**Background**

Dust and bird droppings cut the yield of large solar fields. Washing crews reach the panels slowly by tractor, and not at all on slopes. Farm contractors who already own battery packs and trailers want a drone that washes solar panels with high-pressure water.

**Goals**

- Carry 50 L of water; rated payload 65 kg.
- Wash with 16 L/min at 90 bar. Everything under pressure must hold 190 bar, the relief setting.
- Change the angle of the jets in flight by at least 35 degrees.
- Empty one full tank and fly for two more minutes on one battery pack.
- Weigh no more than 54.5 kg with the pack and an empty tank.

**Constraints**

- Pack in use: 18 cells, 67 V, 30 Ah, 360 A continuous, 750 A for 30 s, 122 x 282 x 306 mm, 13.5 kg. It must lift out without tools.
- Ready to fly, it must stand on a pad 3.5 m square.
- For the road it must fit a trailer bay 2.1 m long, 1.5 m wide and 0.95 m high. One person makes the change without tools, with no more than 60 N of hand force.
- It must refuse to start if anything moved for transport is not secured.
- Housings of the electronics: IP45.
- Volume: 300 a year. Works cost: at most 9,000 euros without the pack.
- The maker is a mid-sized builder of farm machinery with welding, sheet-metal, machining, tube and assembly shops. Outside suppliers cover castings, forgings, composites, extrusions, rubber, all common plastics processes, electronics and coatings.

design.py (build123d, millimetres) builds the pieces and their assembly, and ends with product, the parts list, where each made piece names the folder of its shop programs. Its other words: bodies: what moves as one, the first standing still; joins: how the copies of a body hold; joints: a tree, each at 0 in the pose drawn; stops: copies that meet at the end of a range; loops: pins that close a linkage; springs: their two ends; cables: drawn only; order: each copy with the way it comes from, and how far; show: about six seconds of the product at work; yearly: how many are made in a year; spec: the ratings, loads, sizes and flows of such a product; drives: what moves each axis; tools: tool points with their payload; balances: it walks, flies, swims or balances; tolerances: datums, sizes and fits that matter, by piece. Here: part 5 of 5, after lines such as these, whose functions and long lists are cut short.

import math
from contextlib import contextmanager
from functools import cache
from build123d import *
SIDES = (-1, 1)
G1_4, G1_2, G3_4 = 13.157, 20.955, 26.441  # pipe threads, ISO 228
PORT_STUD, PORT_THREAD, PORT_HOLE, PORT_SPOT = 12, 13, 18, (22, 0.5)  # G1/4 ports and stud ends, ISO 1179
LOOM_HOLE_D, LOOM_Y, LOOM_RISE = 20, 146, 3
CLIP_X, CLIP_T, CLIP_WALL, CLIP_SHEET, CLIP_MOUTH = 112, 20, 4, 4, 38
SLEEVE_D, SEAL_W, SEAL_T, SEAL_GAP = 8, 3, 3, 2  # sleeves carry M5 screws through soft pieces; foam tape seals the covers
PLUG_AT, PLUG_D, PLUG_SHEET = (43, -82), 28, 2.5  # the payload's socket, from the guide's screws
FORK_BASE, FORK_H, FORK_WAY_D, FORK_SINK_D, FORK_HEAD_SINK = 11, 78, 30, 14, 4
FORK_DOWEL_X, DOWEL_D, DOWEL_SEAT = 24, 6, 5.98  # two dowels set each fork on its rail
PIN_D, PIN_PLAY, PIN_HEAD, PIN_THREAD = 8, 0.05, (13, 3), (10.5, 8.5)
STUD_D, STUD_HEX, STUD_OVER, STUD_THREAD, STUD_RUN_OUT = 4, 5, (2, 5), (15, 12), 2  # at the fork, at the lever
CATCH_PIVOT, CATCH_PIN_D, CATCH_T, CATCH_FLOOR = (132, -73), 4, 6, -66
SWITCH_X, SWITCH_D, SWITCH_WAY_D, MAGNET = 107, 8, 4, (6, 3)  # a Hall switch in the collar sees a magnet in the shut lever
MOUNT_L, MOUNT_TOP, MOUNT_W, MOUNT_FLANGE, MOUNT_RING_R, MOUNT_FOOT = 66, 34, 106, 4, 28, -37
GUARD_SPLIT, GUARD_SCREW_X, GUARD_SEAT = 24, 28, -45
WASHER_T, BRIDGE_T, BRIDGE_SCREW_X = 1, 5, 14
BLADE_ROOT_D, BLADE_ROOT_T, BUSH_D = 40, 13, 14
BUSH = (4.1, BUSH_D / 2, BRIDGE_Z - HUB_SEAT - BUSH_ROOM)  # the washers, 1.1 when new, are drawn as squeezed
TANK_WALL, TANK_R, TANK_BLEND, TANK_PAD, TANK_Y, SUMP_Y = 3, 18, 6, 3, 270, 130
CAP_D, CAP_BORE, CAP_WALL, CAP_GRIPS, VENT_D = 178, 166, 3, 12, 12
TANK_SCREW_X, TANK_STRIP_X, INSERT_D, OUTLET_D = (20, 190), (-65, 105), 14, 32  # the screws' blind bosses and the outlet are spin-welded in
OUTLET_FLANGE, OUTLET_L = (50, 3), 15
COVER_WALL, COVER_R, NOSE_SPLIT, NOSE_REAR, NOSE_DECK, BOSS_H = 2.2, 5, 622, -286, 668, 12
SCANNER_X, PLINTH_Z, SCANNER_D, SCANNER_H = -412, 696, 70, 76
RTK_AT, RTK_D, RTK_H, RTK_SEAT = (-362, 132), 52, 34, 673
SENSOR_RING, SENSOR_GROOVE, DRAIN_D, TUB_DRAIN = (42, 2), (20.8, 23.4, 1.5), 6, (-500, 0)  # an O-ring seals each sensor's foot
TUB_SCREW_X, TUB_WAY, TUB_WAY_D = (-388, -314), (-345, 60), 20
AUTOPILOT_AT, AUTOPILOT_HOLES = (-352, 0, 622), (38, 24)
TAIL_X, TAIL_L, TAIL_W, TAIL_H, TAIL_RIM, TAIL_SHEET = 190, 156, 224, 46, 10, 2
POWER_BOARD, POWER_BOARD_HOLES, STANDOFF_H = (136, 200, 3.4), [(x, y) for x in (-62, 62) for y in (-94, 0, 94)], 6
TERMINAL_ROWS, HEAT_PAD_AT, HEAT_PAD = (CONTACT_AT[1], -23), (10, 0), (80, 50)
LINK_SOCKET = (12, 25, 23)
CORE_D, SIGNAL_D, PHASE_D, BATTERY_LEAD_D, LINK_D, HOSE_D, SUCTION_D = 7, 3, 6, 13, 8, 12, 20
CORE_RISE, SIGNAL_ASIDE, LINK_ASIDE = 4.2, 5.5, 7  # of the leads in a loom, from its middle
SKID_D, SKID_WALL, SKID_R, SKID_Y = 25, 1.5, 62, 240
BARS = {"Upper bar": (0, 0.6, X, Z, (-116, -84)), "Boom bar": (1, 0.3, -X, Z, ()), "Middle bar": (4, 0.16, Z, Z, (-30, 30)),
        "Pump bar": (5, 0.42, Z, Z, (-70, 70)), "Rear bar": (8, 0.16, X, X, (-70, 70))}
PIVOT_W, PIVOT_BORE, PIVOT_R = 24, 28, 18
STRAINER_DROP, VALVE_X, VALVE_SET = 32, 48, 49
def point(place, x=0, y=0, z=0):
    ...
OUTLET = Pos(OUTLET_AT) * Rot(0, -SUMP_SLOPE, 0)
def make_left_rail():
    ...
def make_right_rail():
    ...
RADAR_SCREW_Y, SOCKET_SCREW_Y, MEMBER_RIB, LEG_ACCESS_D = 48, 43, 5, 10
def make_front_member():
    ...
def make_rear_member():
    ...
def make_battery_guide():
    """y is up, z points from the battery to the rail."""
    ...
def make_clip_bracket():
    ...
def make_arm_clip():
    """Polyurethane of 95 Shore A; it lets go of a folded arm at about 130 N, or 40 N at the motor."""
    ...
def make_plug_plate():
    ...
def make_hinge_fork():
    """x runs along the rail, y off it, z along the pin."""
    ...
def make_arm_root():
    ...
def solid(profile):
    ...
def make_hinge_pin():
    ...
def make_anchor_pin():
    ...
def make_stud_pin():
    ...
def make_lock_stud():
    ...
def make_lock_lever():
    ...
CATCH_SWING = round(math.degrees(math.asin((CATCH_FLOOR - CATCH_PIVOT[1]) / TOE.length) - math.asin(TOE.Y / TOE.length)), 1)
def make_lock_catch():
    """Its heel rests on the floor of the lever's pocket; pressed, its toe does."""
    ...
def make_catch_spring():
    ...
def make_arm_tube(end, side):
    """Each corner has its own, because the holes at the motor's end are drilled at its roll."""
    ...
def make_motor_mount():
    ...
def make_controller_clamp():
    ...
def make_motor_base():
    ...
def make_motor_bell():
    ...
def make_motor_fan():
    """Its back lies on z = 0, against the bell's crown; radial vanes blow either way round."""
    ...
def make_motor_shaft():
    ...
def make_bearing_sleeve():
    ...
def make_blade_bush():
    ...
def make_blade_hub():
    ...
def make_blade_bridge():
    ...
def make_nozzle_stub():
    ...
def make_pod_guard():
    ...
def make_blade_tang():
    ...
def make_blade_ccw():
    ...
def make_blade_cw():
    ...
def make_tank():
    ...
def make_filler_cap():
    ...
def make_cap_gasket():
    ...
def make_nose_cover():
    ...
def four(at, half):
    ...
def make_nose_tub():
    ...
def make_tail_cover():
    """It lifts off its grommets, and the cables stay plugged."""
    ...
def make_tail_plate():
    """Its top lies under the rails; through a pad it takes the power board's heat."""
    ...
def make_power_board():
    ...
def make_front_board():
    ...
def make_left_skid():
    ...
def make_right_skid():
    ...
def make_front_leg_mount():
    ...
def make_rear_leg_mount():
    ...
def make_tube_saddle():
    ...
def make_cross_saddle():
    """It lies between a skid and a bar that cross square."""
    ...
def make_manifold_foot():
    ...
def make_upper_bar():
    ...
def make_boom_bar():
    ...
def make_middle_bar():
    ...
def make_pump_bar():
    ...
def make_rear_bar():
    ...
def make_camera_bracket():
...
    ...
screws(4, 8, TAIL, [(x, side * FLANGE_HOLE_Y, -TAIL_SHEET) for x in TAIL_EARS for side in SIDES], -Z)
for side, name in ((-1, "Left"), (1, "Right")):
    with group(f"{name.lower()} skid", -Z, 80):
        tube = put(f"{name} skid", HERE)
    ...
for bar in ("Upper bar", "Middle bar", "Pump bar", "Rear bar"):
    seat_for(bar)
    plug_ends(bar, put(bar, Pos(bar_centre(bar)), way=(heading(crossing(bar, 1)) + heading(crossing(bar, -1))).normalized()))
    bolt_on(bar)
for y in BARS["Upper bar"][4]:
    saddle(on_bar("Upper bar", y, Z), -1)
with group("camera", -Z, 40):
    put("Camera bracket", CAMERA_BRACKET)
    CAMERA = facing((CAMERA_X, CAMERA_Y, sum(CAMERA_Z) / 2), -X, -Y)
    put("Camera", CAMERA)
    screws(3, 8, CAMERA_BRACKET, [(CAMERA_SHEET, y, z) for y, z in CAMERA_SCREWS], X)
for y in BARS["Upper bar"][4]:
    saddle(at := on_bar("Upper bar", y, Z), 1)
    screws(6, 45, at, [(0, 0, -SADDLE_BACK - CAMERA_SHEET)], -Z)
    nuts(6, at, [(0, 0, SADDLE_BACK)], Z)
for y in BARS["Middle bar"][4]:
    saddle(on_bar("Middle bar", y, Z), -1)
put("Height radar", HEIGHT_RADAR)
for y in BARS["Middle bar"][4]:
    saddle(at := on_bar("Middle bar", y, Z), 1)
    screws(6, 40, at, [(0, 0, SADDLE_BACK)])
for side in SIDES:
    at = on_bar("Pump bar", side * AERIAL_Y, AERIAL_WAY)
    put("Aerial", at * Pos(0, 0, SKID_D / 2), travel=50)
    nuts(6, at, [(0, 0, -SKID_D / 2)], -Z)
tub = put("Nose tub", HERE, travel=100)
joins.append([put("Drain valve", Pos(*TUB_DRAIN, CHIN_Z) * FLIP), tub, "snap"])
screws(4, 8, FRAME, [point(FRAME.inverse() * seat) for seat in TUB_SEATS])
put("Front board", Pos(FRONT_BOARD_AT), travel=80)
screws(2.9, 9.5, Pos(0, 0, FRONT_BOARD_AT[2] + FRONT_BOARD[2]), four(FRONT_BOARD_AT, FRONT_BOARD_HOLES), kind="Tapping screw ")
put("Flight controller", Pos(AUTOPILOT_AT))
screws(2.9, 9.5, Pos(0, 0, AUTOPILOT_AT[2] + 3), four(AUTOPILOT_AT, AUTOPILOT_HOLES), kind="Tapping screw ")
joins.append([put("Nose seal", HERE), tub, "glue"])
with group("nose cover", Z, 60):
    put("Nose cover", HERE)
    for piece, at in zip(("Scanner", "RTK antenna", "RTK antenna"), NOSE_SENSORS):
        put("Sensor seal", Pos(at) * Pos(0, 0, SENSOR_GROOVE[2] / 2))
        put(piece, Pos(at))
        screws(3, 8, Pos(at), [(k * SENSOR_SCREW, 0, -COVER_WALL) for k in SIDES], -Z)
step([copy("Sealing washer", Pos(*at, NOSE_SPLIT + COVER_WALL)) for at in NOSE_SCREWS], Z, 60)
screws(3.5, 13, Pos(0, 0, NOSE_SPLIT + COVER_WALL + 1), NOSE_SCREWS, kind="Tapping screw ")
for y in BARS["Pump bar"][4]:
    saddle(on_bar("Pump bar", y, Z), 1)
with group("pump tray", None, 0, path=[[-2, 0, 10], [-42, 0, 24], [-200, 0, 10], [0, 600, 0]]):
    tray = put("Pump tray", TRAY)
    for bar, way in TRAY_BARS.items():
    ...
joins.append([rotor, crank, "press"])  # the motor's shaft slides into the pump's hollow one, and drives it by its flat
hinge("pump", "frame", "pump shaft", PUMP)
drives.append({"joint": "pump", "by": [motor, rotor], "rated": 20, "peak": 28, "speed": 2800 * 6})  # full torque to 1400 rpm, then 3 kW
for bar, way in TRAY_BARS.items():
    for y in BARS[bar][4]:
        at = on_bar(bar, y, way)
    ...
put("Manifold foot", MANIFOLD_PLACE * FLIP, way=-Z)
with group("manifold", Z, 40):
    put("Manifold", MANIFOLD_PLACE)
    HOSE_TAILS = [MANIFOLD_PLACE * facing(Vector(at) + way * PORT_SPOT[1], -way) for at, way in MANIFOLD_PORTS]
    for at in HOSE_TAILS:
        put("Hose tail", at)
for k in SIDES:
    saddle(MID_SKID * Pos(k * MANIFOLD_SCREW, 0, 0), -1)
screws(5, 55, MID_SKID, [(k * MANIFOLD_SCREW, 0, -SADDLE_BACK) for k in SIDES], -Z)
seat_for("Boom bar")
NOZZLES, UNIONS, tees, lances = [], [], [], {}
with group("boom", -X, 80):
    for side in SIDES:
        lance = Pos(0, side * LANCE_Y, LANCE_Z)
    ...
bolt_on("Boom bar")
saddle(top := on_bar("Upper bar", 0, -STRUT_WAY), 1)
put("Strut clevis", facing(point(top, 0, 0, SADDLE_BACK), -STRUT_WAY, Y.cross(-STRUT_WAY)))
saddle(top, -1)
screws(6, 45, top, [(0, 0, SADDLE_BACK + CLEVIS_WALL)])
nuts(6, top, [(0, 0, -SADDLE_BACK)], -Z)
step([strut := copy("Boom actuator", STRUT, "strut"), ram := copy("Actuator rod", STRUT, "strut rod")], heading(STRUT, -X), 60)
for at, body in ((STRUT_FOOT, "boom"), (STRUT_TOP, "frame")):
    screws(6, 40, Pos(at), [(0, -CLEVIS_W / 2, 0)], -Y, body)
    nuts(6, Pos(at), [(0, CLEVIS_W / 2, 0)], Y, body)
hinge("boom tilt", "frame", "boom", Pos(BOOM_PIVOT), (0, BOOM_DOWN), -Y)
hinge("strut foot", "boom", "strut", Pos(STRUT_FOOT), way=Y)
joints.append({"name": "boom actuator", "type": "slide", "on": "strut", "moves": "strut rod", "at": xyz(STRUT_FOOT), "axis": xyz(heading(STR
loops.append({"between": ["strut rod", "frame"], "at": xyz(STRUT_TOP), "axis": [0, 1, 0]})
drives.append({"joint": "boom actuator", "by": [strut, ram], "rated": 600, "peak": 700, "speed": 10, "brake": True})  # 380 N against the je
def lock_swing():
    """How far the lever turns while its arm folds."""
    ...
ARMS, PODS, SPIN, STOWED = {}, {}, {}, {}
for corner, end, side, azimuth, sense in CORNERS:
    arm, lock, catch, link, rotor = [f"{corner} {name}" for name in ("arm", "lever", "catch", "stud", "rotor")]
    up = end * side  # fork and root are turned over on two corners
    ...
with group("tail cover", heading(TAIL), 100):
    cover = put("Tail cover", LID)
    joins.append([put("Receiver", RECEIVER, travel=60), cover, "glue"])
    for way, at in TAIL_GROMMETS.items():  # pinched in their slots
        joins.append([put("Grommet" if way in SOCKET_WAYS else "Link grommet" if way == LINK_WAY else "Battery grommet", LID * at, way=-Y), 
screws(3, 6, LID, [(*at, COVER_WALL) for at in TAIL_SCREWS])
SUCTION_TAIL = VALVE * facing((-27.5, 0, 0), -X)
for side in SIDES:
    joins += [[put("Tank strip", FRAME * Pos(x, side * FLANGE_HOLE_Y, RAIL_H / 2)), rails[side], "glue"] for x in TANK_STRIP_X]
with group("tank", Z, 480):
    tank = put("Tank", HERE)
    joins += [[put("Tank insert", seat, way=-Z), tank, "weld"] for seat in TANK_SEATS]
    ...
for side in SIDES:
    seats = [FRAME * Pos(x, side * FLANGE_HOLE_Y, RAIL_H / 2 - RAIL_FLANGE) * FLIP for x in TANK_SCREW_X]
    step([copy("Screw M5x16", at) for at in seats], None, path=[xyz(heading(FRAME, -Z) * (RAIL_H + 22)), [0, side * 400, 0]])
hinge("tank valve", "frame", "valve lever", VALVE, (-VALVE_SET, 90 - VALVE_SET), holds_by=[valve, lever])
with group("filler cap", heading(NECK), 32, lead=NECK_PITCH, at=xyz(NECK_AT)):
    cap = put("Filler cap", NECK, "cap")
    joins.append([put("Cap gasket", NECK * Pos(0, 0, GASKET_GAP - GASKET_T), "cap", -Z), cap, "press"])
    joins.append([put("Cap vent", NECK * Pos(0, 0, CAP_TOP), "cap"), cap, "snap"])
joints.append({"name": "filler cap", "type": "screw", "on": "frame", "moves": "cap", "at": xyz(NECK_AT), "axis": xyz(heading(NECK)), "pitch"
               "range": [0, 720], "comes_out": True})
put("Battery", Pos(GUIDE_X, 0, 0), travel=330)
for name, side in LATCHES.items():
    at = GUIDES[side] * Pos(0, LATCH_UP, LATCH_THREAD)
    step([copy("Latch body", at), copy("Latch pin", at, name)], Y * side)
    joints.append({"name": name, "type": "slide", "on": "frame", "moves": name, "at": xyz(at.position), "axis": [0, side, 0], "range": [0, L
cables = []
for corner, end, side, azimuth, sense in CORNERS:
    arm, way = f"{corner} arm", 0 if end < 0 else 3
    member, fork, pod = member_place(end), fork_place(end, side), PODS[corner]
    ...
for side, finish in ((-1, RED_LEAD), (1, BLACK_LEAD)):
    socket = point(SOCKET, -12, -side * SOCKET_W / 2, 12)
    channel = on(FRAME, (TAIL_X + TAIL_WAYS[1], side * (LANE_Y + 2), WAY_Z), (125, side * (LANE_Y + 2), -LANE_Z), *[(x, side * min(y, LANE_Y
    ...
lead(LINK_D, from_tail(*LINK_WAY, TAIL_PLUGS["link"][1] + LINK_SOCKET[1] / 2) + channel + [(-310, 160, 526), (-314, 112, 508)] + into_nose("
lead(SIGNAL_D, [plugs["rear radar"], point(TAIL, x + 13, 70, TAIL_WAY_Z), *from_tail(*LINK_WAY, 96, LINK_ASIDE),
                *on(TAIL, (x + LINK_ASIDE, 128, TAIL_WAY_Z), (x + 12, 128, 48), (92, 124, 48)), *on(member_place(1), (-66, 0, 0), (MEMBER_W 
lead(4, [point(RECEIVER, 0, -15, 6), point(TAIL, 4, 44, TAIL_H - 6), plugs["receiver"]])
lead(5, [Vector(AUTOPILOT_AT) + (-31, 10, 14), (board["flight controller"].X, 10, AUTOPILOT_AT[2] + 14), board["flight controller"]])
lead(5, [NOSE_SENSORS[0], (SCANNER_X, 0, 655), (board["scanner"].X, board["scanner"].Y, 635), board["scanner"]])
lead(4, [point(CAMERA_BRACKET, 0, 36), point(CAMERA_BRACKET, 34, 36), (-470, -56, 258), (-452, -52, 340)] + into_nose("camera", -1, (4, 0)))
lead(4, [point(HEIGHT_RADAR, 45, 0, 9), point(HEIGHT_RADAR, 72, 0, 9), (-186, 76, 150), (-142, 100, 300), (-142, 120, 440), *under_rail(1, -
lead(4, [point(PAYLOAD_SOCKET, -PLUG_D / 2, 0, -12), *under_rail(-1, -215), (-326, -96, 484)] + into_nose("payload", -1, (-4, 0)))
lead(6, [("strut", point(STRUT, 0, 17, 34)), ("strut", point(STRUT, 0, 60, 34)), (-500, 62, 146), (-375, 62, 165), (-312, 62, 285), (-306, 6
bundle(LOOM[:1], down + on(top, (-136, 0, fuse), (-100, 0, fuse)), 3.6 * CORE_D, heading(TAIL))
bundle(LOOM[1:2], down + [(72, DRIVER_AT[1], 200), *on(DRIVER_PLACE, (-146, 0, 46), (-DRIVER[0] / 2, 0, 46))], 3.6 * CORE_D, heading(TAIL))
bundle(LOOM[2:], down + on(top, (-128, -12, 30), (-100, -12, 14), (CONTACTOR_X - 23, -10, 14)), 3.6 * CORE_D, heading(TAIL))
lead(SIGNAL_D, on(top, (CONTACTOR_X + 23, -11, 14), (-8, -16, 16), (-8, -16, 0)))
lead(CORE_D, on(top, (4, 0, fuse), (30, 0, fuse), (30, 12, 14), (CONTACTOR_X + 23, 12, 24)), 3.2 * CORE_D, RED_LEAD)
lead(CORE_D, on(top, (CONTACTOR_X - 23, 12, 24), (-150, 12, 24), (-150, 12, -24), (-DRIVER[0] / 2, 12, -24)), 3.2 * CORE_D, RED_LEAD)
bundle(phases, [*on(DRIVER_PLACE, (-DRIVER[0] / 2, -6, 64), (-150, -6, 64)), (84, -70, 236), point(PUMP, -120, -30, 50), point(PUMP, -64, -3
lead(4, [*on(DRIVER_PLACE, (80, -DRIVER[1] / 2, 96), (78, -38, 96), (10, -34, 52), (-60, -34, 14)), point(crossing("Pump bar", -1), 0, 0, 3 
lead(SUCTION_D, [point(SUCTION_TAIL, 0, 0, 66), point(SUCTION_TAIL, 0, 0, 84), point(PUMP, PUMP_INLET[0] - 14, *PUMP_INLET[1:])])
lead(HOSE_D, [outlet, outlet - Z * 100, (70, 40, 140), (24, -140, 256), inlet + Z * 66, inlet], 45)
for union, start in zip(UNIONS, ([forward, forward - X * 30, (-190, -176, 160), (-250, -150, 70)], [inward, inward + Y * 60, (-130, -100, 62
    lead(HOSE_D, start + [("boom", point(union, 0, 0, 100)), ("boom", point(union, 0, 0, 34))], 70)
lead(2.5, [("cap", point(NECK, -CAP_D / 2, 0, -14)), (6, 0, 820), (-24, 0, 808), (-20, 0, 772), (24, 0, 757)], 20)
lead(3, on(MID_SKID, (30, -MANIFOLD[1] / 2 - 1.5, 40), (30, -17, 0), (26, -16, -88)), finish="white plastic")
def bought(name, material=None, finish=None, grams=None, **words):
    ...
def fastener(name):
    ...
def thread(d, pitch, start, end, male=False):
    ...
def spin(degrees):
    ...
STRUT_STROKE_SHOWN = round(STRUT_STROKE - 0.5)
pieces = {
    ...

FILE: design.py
    "Buffer foot": bought("rubber buffer mount 20 x 20 M6, two tapped holes", "zinc steel", "zinc steel", 5.8, threads=[thread(6, 1, (0, 0, 0), (0, 0, 6))]),
    "Buffer top": bought("rubber buffer mount 20 x 20 M6, two tapped holes", "zinc steel", "zinc steel", 5.8, threads=[thread(6, 1, (0, 0, 0), (0, 0, 6))]),
    "Buffer rubber": bought("rubber buffer mount 20 x 20 M6, two tapped holes", "rubber, 55 shore a", "black", 5.6, flexible=True),
    "Nut M5": fastener("ISO7040 M5"),
    "Nut M6": fastener("ISO7040 M6"),
    "Screw M3x6": fastener("ISO4762 M3x6"),
    "Screw M3x8": fastener("ISO4762 M3x8"),
    "Screw M3x10": fastener("ISO4762 M3x10"),
    "Screw M4x8": fastener("ISO4762 M4x8"),
    "Screw M4x10": fastener("ISO4762 M4x10"),
    "Screw M4x14": fastener("ISO4762 M4x14"),
    "Screw M4x60": fastener("ISO4762 M4x60"),
    "Screw M5x8": fastener("ISO4762 M5x8"),
    "Screw M5x10": fastener("ISO4762 M5x10"),
    "Screw M5x12": fastener("ISO4762 M5x12"),
    "Screw M5x14": fastener("ISO4762 M5x14"),
    "Screw M5x16": fastener("ISO4762 M5x16"),
    "Screw M5x20": fastener("ISO4762 M5x20"),
    "Screw M5x30": fastener("ISO4762 M5x30"),
    "Screw M5x35": fastener("ISO4762 M5x35"),
    "Screw M5x55": fastener("ISO4762 M5x55"),
    "Screw M5x65": fastener("ISO4762 M5x65"),
    "Screw M5x70": fastener("ISO4762 M5x70"),
    "Screw M6x8": fastener("ISO4762 M6x8"),
    "Screw M6x10": fastener("ISO4762 M6x10"),
    "Screw M6x12": fastener("ISO4762 M6x12"),
    "Screw M6x20": fastener("ISO4762 M6x20"),
    "Screw M6x35": fastener("ISO4762 M6x35"),
    "Screw M6x40": fastener("ISO4762 M6x40"),
    "Screw M6x45": fastener("ISO4762 M6x45"),
    "Screw M6x70": fastener("ISO4762 M6x70"),
    "Screw M8x25": fastener("ISO4762 M8x25"),
    "Screw M8x30": fastener("ISO4762 M8x30"),
    "Set screw M5x5": fastener("ISO4026 M5x5"),
    "Set screw M5x6": fastener("ISO4026 M5x6"),
    "Tapping screw 2.9x9.5": fastener("TAPPING 2.9x9.5"),
    "Tapping screw 3.5x13": fastener("TAPPING 3.5x13"),
}

if __name__ == "__main__":
    assembly = Compound(children=[
        *[place * make_left_rail() for place in places["Left rail"]],  # Left rail
        *[place * make_right_rail() for place in places["Right rail"]],  # Right rail
        *[place * make_front_member() for place in places["Front member"]],  # Front member
        *[place * make_rear_member() for place in places["Rear member"]],  # Rear member
        *[place * make_battery_guide() for place in places["Battery guide"]],  # Battery guide
        *[place * make_clip_bracket() for place in places["Clip bracket"]],  # Clip bracket
        *[place * make_arm_clip() for place in places["Arm clip"]],  # Arm clip
        *[place * make_plug_plate() for place in places["Plug plate"]],  # Plug plate
        *[place * make_hinge_fork() for place in places["Hinge fork"]],  # Hinge fork
        *[place * make_arm_root() for place in places["Arm root"]],  # Arm root
        *[place * make_lock_lever() for place in places["Lock lever"]],  # Lock lever
        *[place * make_lock_catch() for place in places["Lock catch"]],  # Lock catch
        *[place * make_catch_spring() for place in places["Catch spring"]],  # Catch spring
        *[place * make_blade_hub() for place in places["Blade hub"]],  # Blade hub
        *[place * make_anchor_pin() for place in places["Anchor pin"]],  # Anchor pin
        *[place * make_hinge_pin() for place in places["Hinge pin"]],  # Hinge pin
        *[place * make_stud_pin() for place in places["Stud pin"]],  # Stud pin
        *[place * make_lock_stud() for place in places["Lock stud"]],  # Lock stud
        *[place * make_motor_shaft() for place in places["Motor shaft"]],  # Motor shaft
        *[place * make_bearing_sleeve() for place in places["Bearing sleeve"]],  # Bearing sleeve
        *[place * make_blade_bush() for place in places["Blade bush"]],  # Blade bush
        *[place * make_motor_mount() for place in places["Motor mount"]],  # Motor mount
        *[place * make_controller_clamp() for place in places["Controller clamp"]],  # Controller clamp
        *[place * make_motor_base() for place in places["Motor base"]],  # Motor base
        *[place * make_motor_bell() for place in places["Motor bell"]],  # Motor bell
        *[place * make_motor_fan() for place in places["Motor fan"]],  # Motor fan
        *[place * make_blade_bridge() for place in places["Blade bridge"]],  # Blade bridge
        *[place * make_blade_tang() for place in places["Blade tang"]],  # Blade tang
        *[place * make_blade_cw() for place in places["Blade CW"]],  # Blade CW
        *[place * make_blade_ccw() for place in places["Blade CCW"]],  # Blade CCW
        *[place * make_pod_guard() for place in places["Pod guard"]],  # Pod guard
        *[place * make_nozzle_stub() for place in places["Nozzle stub"]],  # Nozzle stub
        *[place * make_tank() for place in places["Tank"]],  # Tank
        *[place * make_filler_cap() for place in places["Filler cap"]],  # Filler cap
        *[place * make_cap_gasket() for place in places["Cap gasket"]],  # Cap gasket
        *[place * make_nose_cover() for place in places["Nose cover"]],  # Nose cover
        *[place * make_nose_tub() for place in places["Nose tub"]],  # Nose tub
        *[place * make_tail_cover() for place in places["Tail cover"]],  # Tail cover
        *[place * make_tail_plate() for place in places["Tail plate"]],  # Tail plate
        *[place * make_power_board() for place in places["Power board"]],  # Power board
        *[place * make_front_board() for place in places["Front board"]],  # Front board
        *[place * make_left_skid() for place in places["Left skid"]],  # Left skid
        *[place * make_right_skid() for place in places["Right skid"]],  # Right skid
        *[place * make_front_leg_mount() for place in places["Front leg mount"]],  # Front leg mount
        *[place * make_rear_leg_mount() for place in places["Rear leg mount"]],  # Rear leg mount
        *[place * make_tube_saddle() for place in places["Tube saddle"]],  # Tube saddle
        *[place * make_cross_saddle() for place in places["Cross saddle"]],  # Cross saddle
        *[place * make_manifold_foot() for place in places["Manifold foot"]],  # Manifold foot
        *[place * make_upper_bar() for place in places["Upper bar"]],  # Upper bar
        *[place * make_boom_bar() for place in places["Boom bar"]],  # Boom bar
        *[place * make_middle_bar() for place in places["Middle bar"]],  # Middle bar
        *[place * make_pump_bar() for place in places["Pump bar"]],  # Pump bar
        *[place * make_rear_bar() for place in places["Rear bar"]],  # Rear bar
        *[place * make_pivot_block() for place in places["Pivot block"]],  # Pivot block
        *[place * make_boom_spacer() for place in places["Boom spacer"]],  # Boom spacer
        *[place * make_inner_rung() for place in places["Inner rung"]],  # Inner rung
        *[place * make_boom_tee() for place in places["Boom tee"]],  # Boom tee
        *[place * make_strut_clevis() for place in places["Strut clevis"]],  # Strut clevis
        *[place * make_camera_bracket() for place in places["Camera bracket"]],  # Camera bracket
        *[place * make_lance() for place in places["Lance"]],  # Lance
        *[place * make_nozzle_socket() for place in places["Nozzle socket"]],  # Nozzle socket
        *[place * make_outer_rung() for place in places["Outer rung"]],  # Outer rung
        *[place * make_manifold() for place in places["Manifold"]],  # Manifold
        *[place * make_pump_tray() for place in places["Pump tray"]],  # Pump tray
        *[place * make_pump_plate() for place in places["Pump plate"]],  # Pump plate
        *[place * make_fan_guard() for place in places["Fan guard"]],  # Fan guard
        *[place * make_arm_tube(-1, -1) for place in places["Front left tube"]],  # Front left tube
        *[place * make_arm_tube(1, -1) for place in places["Rear left tube"]],  # Rear left tube
        *[place * make_arm_tube(-1, 1) for place in places["Front right tube"]],  # Front right tube
        *[place * make_arm_tube(1, 1) for place in places["Rear right tube"]],  # Rear right tube
        *[place * make_stator() for place in places["Stator"]],  # Stator
        *[place * make_magnet_ring() for place in places["Magnet ring"]],  # Magnet ring
        *[place * make_motor_controller() for place in places["Motor controller"]],  # Motor controller
        *[place * make_bearing_ring(6002, False) for place in places["Upper bearing outer"]],  # Upper bearing outer
        *[place * make_bearing_ring(6002, True) for place in places["Upper bearing inner"]],  # Upper bearing inner
        *[place * make_bearing_ring(6302, False) for place in places["Lower bearing outer"]],  # Lower bearing outer
        *[place * make_bearing_ring(6302, True) for place in places["Lower bearing inner"]],  # Lower bearing inner
        *[place * make_circlip() for place in places["Circlip"]],  # Circlip
        *[place * make_wave_spring() for place in places["Wave spring"]],  # Wave spring
        *[place * make_washer(6.4, 18, 1.6) for place in places["Wide washer M6"]],  # Wide washer M6
        *[place * make_washer(5.3, 15, 1) for place in places["Wide washer M5"]],  # Wide washer M5
        *[place * make_washer(BUSH_D + 0.2, 28, WASHER_T) for place in places["Blade washer"]],  # Blade washer
        *[place * make_washer(PIN_D + 0.2, 22, 1) for place in places["Hinge washer"]],  # Hinge washer
        *[place * make_dowel(DOWEL_D, 12) for place in places["Lever pin"]],  # Lever pin
        *[place * make_dowel(DOWEL_D, 14) for place in places["Fork dowel"]],  # Fork dowel
        *[place * make_dowel(CATCH_PIN_D, 16) for place in places["Catch pin"]],  # Catch pin
        *[place * make_round(*solid([(MAGNET[0] / 2, 0), (MAGNET[0] / 2, MAGNET[1])])) for place in places["Arm magnet"]],  # Arm magnet
        *[place * make_round(*solid([(SWITCH_D / 2 - 0.05, 0), (SWITCH_D / 2 - 0.05, 7.5)])) for place in places["Arm switch"]],  # Arm switch
        *[place * make_battery() for place in places["Battery"]],  # Battery
        *[place * make_latch_body() for place in places["Latch body"]],  # Latch body
        *[place * make_latch_pin() for place in places["Latch pin"]],  # Latch pin
        *[place * make_battery_socket() for place in places["Battery socket"]],  # Battery socket
        *[place * make_power_socket() for place in places["Power socket"]],  # Power socket
        *[place * make_box(*LINK_SOCKET, 1) for place in places["Link socket"]],  # Link socket
        *[place * make_terminal(8) for place in places["Plus terminal"]],  # Plus terminal
        *[place * make_terminal(10) for place in places["Minus terminal"]],  # Minus terminal
        *[place * make_box(*HEAT_PAD, STANDOFF_H - TAIL_SHEET + 0.3, 2) for place in places["Heat pad"]],  # Heat pad
        *[place * make_round((0, -16), (PLUG_D / 2, -16), (PLUG_D / 2, 0), (20, 0), (20, 14), (17, 18), (0, 18)) for place in places["Payload socket"]],  # Payload socket
        *[place * make_hex_nut(PLUG_D, 34, 5) for place in places["Socket nut"]],  # Socket nut
        *[place * make_eared_box(62, 58, 26, tuple(four((0, 0), AUTOPILOT_HOLES)), 3) for place in places["Flight controller"]],  # Flight controller
        *[place * make_box(44, 30, 12, 2) for place in places["Receiver"]],  # Receiver
        *[place * make_roof_sensor(SCANNER_D, SCANNER_H) for place in places["Scanner"]],  # Scanner
        *[place * make_roof_sensor(RTK_D, RTK_H) for place in places["RTK antenna"]],  # RTK antenna
        *[place * make_eared_box(46, 80, 20, ((0, -RADAR_SCREW_Y), (0, RADAR_SCREW_Y)), 4) for place in places["Rear radar"]],  # Rear radar
        *[place * make_box(90, 56, 18, 6, *[(y, 0, 6, 12) for y in BARS["Middle bar"][4]]) for place in places["Height radar"]],  # Height radar
        *[place * make_camera() for place in places["Camera"]],  # Camera
        *[place * make_round(*solid([(3, -35), (3, 0), (6, 0), (6, 18), (3.5, 22), (3.5, 108), (5, 110), (5, 130)])) for place in places["Aerial"]],  # Aerial
        *[place * make_grommet(*[(CORE_D, k * CORE_RISE, 0) for k in SIDES], *[(SIGNAL_D, 0, k * SIGNAL_ASIDE) for k in SIDES]) for place in places["Grommet"]],  # Grommet
        *[place * make_grommet((BATTERY_LEAD_D, 0, 0)) for place in places["Battery grommet"]],  # Battery grommet
        *[place * make_grommet((LINK_D, 0, 0), *[(SIGNAL_D, 0, k * LINK_ASIDE) for k in SIDES]) for place in places["Link grommet"]],  # Link grommet
        *[place * make_round((1.5, -4), (DRAIN_D / 2 - 0.5, -4), (DRAIN_D / 2 + 0.7, -COVER_WALL - 0.4), (DRAIN_D / 2 + 0.7, -COVER_WALL), (DRAIN_D / 2 + 0.2, -COVER_WALL), (DRAIN_D / 2 + 0.2, 0), (5, 0), (5, 1.5), (3, 1.5), (1, 7), (0.3, 7), (1.5, 1.5)) for place in places["Drain valve"]],  # Drain valve
        *[place * make_o_ring(*SENSOR_RING) for place in places["Sensor seal"]],  # Sensor seal
        *[place * make_washer(3.55, 8, 1) for place in places["Sealing washer"]],  # Sealing washer
        *[place * make_nose_seal() for place in places["Nose seal"]],  # Nose seal
        *[place * make_tail_seal() for place in places["Tail seal"]],  # Tail seal
        *[place * make_box(130, 16, TANK_PAD, 1) for place in places["Tank strip"]],  # Tank strip
        *[place * make_washer(5.3, SLEEVE_D, MOUNT_FOOT - GUARD_SEAT) for place in places["Guard sleeve"]],  # Guard sleeve
        *[place * make_washer(5.3, SLEEVE_D, CLIP_T) for place in places["Clip sleeve"]],  # Clip sleeve
        *[place * make_washer(6.4, 11, 0.7) for place in places["Lock washer"]],  # Lock washer
        *[place * make_round((7.8, -6), (LOOM_HOLE_D / 2 + 0.3, -6), (LOOM_HOLE_D / 2 + 0.3, 0), (12.5, 0), (12.5, 2), (7.8, 2)) for place in places["Cable bush"]],  # Cable bush
        *[place * make_round((12, -14), (FORK_WAY_D / 2 + 0.3, -14), (FORK_WAY_D / 2 + 0.3, 0), (15.9, 0), (15.9, 2), (14, 2), (12, 0)) for place in places["Hinge bush"]],  # Hinge bush
        *[place * make_round((7.8, -6), (TUB_WAY_D / 2 + 0.3, -6), (TUB_WAY_D / 2 + 0.3, 0), (12.5, 0), (12.5, 2), (TUB_WAY_D / 2 + 0.3, 2), (TUB_WAY_D / 2 + 0.3, 22), (9.3, 25), (7.8, 25)) for place in places["Cable duct"]],  # Cable duct
        *[place * make_lead_clip() for place in places["Lead clip"]],  # Lead clip
        *[place * make_round((1.6, -4), (3.6, -4), (3.6, 0), (5.5, 0), (5.5, 1.5), (1.6, 1.5)) for place in places["Small bush"]],  # Small bush
        *[place * make_hex_nut(STUD_D, 7, 2) for place in places["Stud nut"]],  # Stud nut
        *[place * make_washer(3, 4.2, TAIL_SHEET + SEAL_GAP) for place in places["Cover standoff"]],  # Cover standoff
        *[place * make_round((3, -0.9), (4.35, -0.9), (4.35, 0), (5.5, 0), (5.5, 4), (3, 4)) for place in places["Tray nut"]],  # Tray nut
        *[place * make_washer(3, 4.2, STANDOFF_H) for place in places["Standoff"]],  # Standoff
        *[place * make_round((2.5, -TANK_PAD), (15, -TANK_PAD), (15, 0), (INSERT_D / 2, 0), (INSERT_D / 2, 13), (0, 13), (0, 10), (2.5, 10)) for place in places["Tank insert"]],  # Tank insert
        *[place * make_round((9, -OUTLET_L), (G3_4 / 2, -OUTLET_L), (G3_4 / 2, -OUTLET_FLANGE[1]), (OUTLET_FLANGE[0] / 2, -OUTLET_FLANGE[1]), (OUTLET_FLANGE[0] / 2, 0), (OUTLET_D / 2, 0), (OUTLET_D / 2, TANK_WALL), (9, TANK_WALL)) for place in places["Outlet boss"]],  # Outlet boss
        *[place * make_round((2, -8), (VENT_D / 2 - 0.5, -8), (VENT_D / 2 + 0.8, -CAP_WALL - 1), (VENT_D / 2 + 0.8, -CAP_WALL), (VENT_D / 2 + 0.3, -CAP_WALL), (VENT_D / 2 + 0.3, 0), (11, 0), (11, 7), (8, 10), (2, 10)) for place in places["Cap vent"]],  # Cap vent
        *[place * make_strainer() for place in places["Strainer"]],  # Strainer
        *[place * make_valve_body() for place in places["Valve body"]],  # Valve body
        *[place * make_valve_lever() for place in places["Valve lever"]],  # Valve lever
        *[place * make_fitting(G1_2, 12, 24, 12, (9, 40), (12, 40), (12, 64), (8, 64), (8, 76)) for place in places["Suction tail"]],  # Suction tail
        *[place * make_fitting(G1_4, PORT_STUD, 17, 5, (7.5, 26)) for place in places["Hose tail"]],  # Hose tail
        *[place * make_lance_union() for place in places["Lance union"]],  # Lance union
        *[place * make_fitting(G1_4, PORT_STUD, 15, 1.2, (8, 10), (9.5, 10), (9.5, 22), (6, 26)) for place in places["Nozzle"]],  # Nozzle

        *[place * make_washer(SKID_D + 0.15, PIVOT_BORE + 0.05, PIVOT_W) for place in places["Pivot bush"]],  # Pivot bush
        *[place * make_round((9, -9), (11, -9), (11.7, -7), (11.7, 0), (SKID_D / 2, 0), (SKID_D / 2, 2), (9, 4), (0, 4), (0, 1), (9, 1)) for place in places["Tube plug"]],  # Tube plug
        *[place * make_strut_body() for place in places["Boom actuator"]],  # Boom actuator
        *[place * make_strut_rod() for place in places["Actuator rod"]],  # Actuator rod
        *[place * make_pump_motor() for place in places["Pump motor"]],  # Pump motor
        *[place * make_pump_rotor() for place in places["Pump rotor"]],  # Pump rotor
        *[place * make_pump_body() for place in places["Pump"]],  # Pump
        *[place * make_pump_crank() for place in places["Pump crank"]],  # Pump crank
        *[place * make_pump_driver() for place in places["Pump driver"]],  # Pump driver
        *[place * make_eared_box(46, 32, 42, ((0, -20), (0, 20)), 3) for place in places["Contactor"]],  # Contactor
        *[place * make_fuse_holder() for place in places["Fuse holder"]],  # Fuse holder
        *[place * make_washer(4.5, 16, FUSE_POST_H) for place in places["Fuse post"]],  # Fuse post
        *[place * make_round((3, 0), (9.7, 0), (9.7, 2), (4.7, 2), (4.7, 7), (0, 7), (0, 6), (3, 6)) for place in places["Buffer foot"]],  # Buffer foot
        *[place * make_round((3, 0), (9.7, 0), (9.7, 2), (4.7, 2), (4.7, 7), (0, 7), (0, 6), (3, 6)) for place in places["Buffer top"]],  # Buffer top
        *[place * make_round((4.7, 2), (10, 2), (10, 18), (4.7, 18), (4.7, 13), (0, 13), (0, 7), (4.7, 7)) for place in places["Buffer rubber"]],  # Buffer rubber
        *[place * make_nut(5) for place in places["Nut M5"]],  # Nut M5
        *[place * make_nut(6) for place in places["Nut M6"]],  # Nut M6
        *[place * make_screw(3, 6) for place in places["Screw M3x6"]],  # Screw M3x6
        *[place * make_screw(3, 8) for place in places["Screw M3x8"]],  # Screw M3x8
        *[place * make_screw(3, 10) for place in places["Screw M3x10"]],  # Screw M3x10
        *[place * make_screw(4, 8) for place in places["Screw M4x8"]],  # Screw M4x8
        *[place * make_screw(4, 10) for place in places["Screw M4x10"]],  # Screw M4x10
        *[place * make_screw(4, 14) for place in places["Screw M4x14"]],  # Screw M4x14
        *[place * make_screw(4, 60) for place in places["Screw M4x60"]],  # Screw M4x60
        *[place * make_screw(5, 8) for place in places["Screw M5x8"]],  # Screw M5x8
        *[place * make_screw(5, 10) for place in places["Screw M5x10"]],  # Screw M5x10
        *[place * make_screw(5, 12) for place in places["Screw M5x12"]],  # Screw M5x12
        *[place * make_screw(5, 14) for place in places["Screw M5x14"]],  # Screw M5x14
        *[place * make_screw(5, 16) for place in places["Screw M5x16"]],  # Screw M5x16
        *[place * make_screw(5, 20) for place in places["Screw M5x20"]],  # Screw M5x20
        *[place * make_screw(5, 30) for place in places["Screw M5x30"]],  # Screw M5x30
        *[place * make_screw(5, 35) for place in places["Screw M5x35"]],  # Screw M5x35
        *[place * make_screw(5, 55) for place in places["Screw M5x55"]],  # Screw M5x55
        *[place * make_screw(5, 65) for place in places["Screw M5x65"]],  # Screw M5x65
        *[place * make_screw(5, 70) for place in places["Screw M5x70"]],  # Screw M5x70
        *[place * make_screw(6, 8) for place in places["Screw M6x8"]],  # Screw M6x8
        *[place * make_screw(6, 10) for place in places["Screw M6x10"]],  # Screw M6x10
        *[place * make_screw(6, 12) for place in places["Screw M6x12"]],  # Screw M6x12
        *[place * make_screw(6, 20) for place in places["Screw M6x20"]],  # Screw M6x20
        *[place * make_screw(6, 35) for place in places["Screw M6x35"]],  # Screw M6x35
        *[place * make_screw(6, 40) for place in places["Screw M6x40"]],  # Screw M6x40
        *[place * make_screw(6, 45) for place in places["Screw M6x45"]],  # Screw M6x45
        *[place * make_screw(6, 70) for place in places["Screw M6x70"]],  # Screw M6x70
        *[place * make_screw(8, 25) for place in places["Screw M8x25"]],  # Screw M8x25
        *[place * make_screw(8, 30) for place in places["Screw M8x30"]],  # Screw M8x30
        *[place * make_set_screw(5, 5) for place in places["Set screw M5x5"]],  # Set screw M5x5
        *[place * make_set_screw(5, 6) for place in places["Set screw M5x6"]],  # Set screw M5x6
        *[place * make_tapping_screw(2.9, 9.5) for place in places["Tapping screw 2.9x9.5"]],  # Tapping screw 2.9x9.5
        *[place * make_tapping_screw(3.5, 13) for place in places["Tapping screw 3.5x13"]],  # Tapping screw 3.5x13
    ])

product = {
    "name": "Solar panel washing quadcopter, 50 L",
    "yearly": 300,
    "pieces": pieces,
    "bodies": bodies,
    "joins": joins,
    "joints": joints,
    "stops": stops,
    "loops": loops,
    "springs": springs,
    "drives": drives,
    "tools": [{"on": "Tank-1", "at": [40, 0, 600], "payload_kg": 65}],
    "balances": True,  # it flies
    "cables": cables,
    "tolerances": {"Blade bush": {"datums": [[sum(BUSH[:2]) / 2, 0, 0]], "features": [{"at": [sum(BUSH[:2]) / 2, 0, BUSH[2]], "place": 0.03}]}},  # its length sets the blade's friction
    "order": order,
    "show": [{"move": {"tank valve": -VALVE_SET}, "seconds": 0.4},
             {"move": spin(720), "seconds": 1},
             {"move": {**spin(2160), "boom actuator": STRUT_STROKE_SHOWN, "pump": 1440}, "seconds": 1.5, "steady": True},
             {"move": {**spin(3600), "boom actuator": 0, "pump": 2880}, "seconds": 1.5, "steady": True},
             {"move": {joint: angle + spin(3600).get(joint, 0) for stowed in STOWED.values() for joint, angle in stowed.items()}, "seconds": 0.8},
             {"move": {f"{corner} catch": CATCH_SWING for corner in STOWED}, "seconds": 0.2},
             {"move": {f"{corner} lock": lock_swing() - 1 for corner in STOWED}, "seconds": 1.2}],
    "spec": {"grams": 54500,
             "size": [None, None, 830], "volts": 67,
             "ip": 45,
             "loads": [{"in": "Lance-1", "bar": 190}, {"in": "Manifold-1", "bar": 190}],  # the unloader's setting; both nozzles pass 16 L/min at 90 bar
             "flows": [{"of": "water", "bar": 0.05, "in": xyz(point(OUTLET, 0, 0, 12)), "out": xyz(point(SUCTION_TAIL, 0, 0, 72)), "bore": 11,
                        "open": {"tank valve": -VALVE_SET}, "shut": {"tank valve": 90 - VALVE_SET}},
                       *[{"of": "water", "bar": 90, "in": xyz(point(HOSE_TAILS[0], 0, 0, 23)), "out": xyz(point(tail, 0, 0, 23)), "bore": 4} for tail in HOSE_TAILS[1:]],
                       *[{"of": "water", "bar": 90, "in": xyz(point(union, 0, 0, 31)), "out": xyz(point(nozzle, 0, 0, 24)), "bore": 1} for union, nozzle in zip(UNIONS, NOZZLES)]]},
}
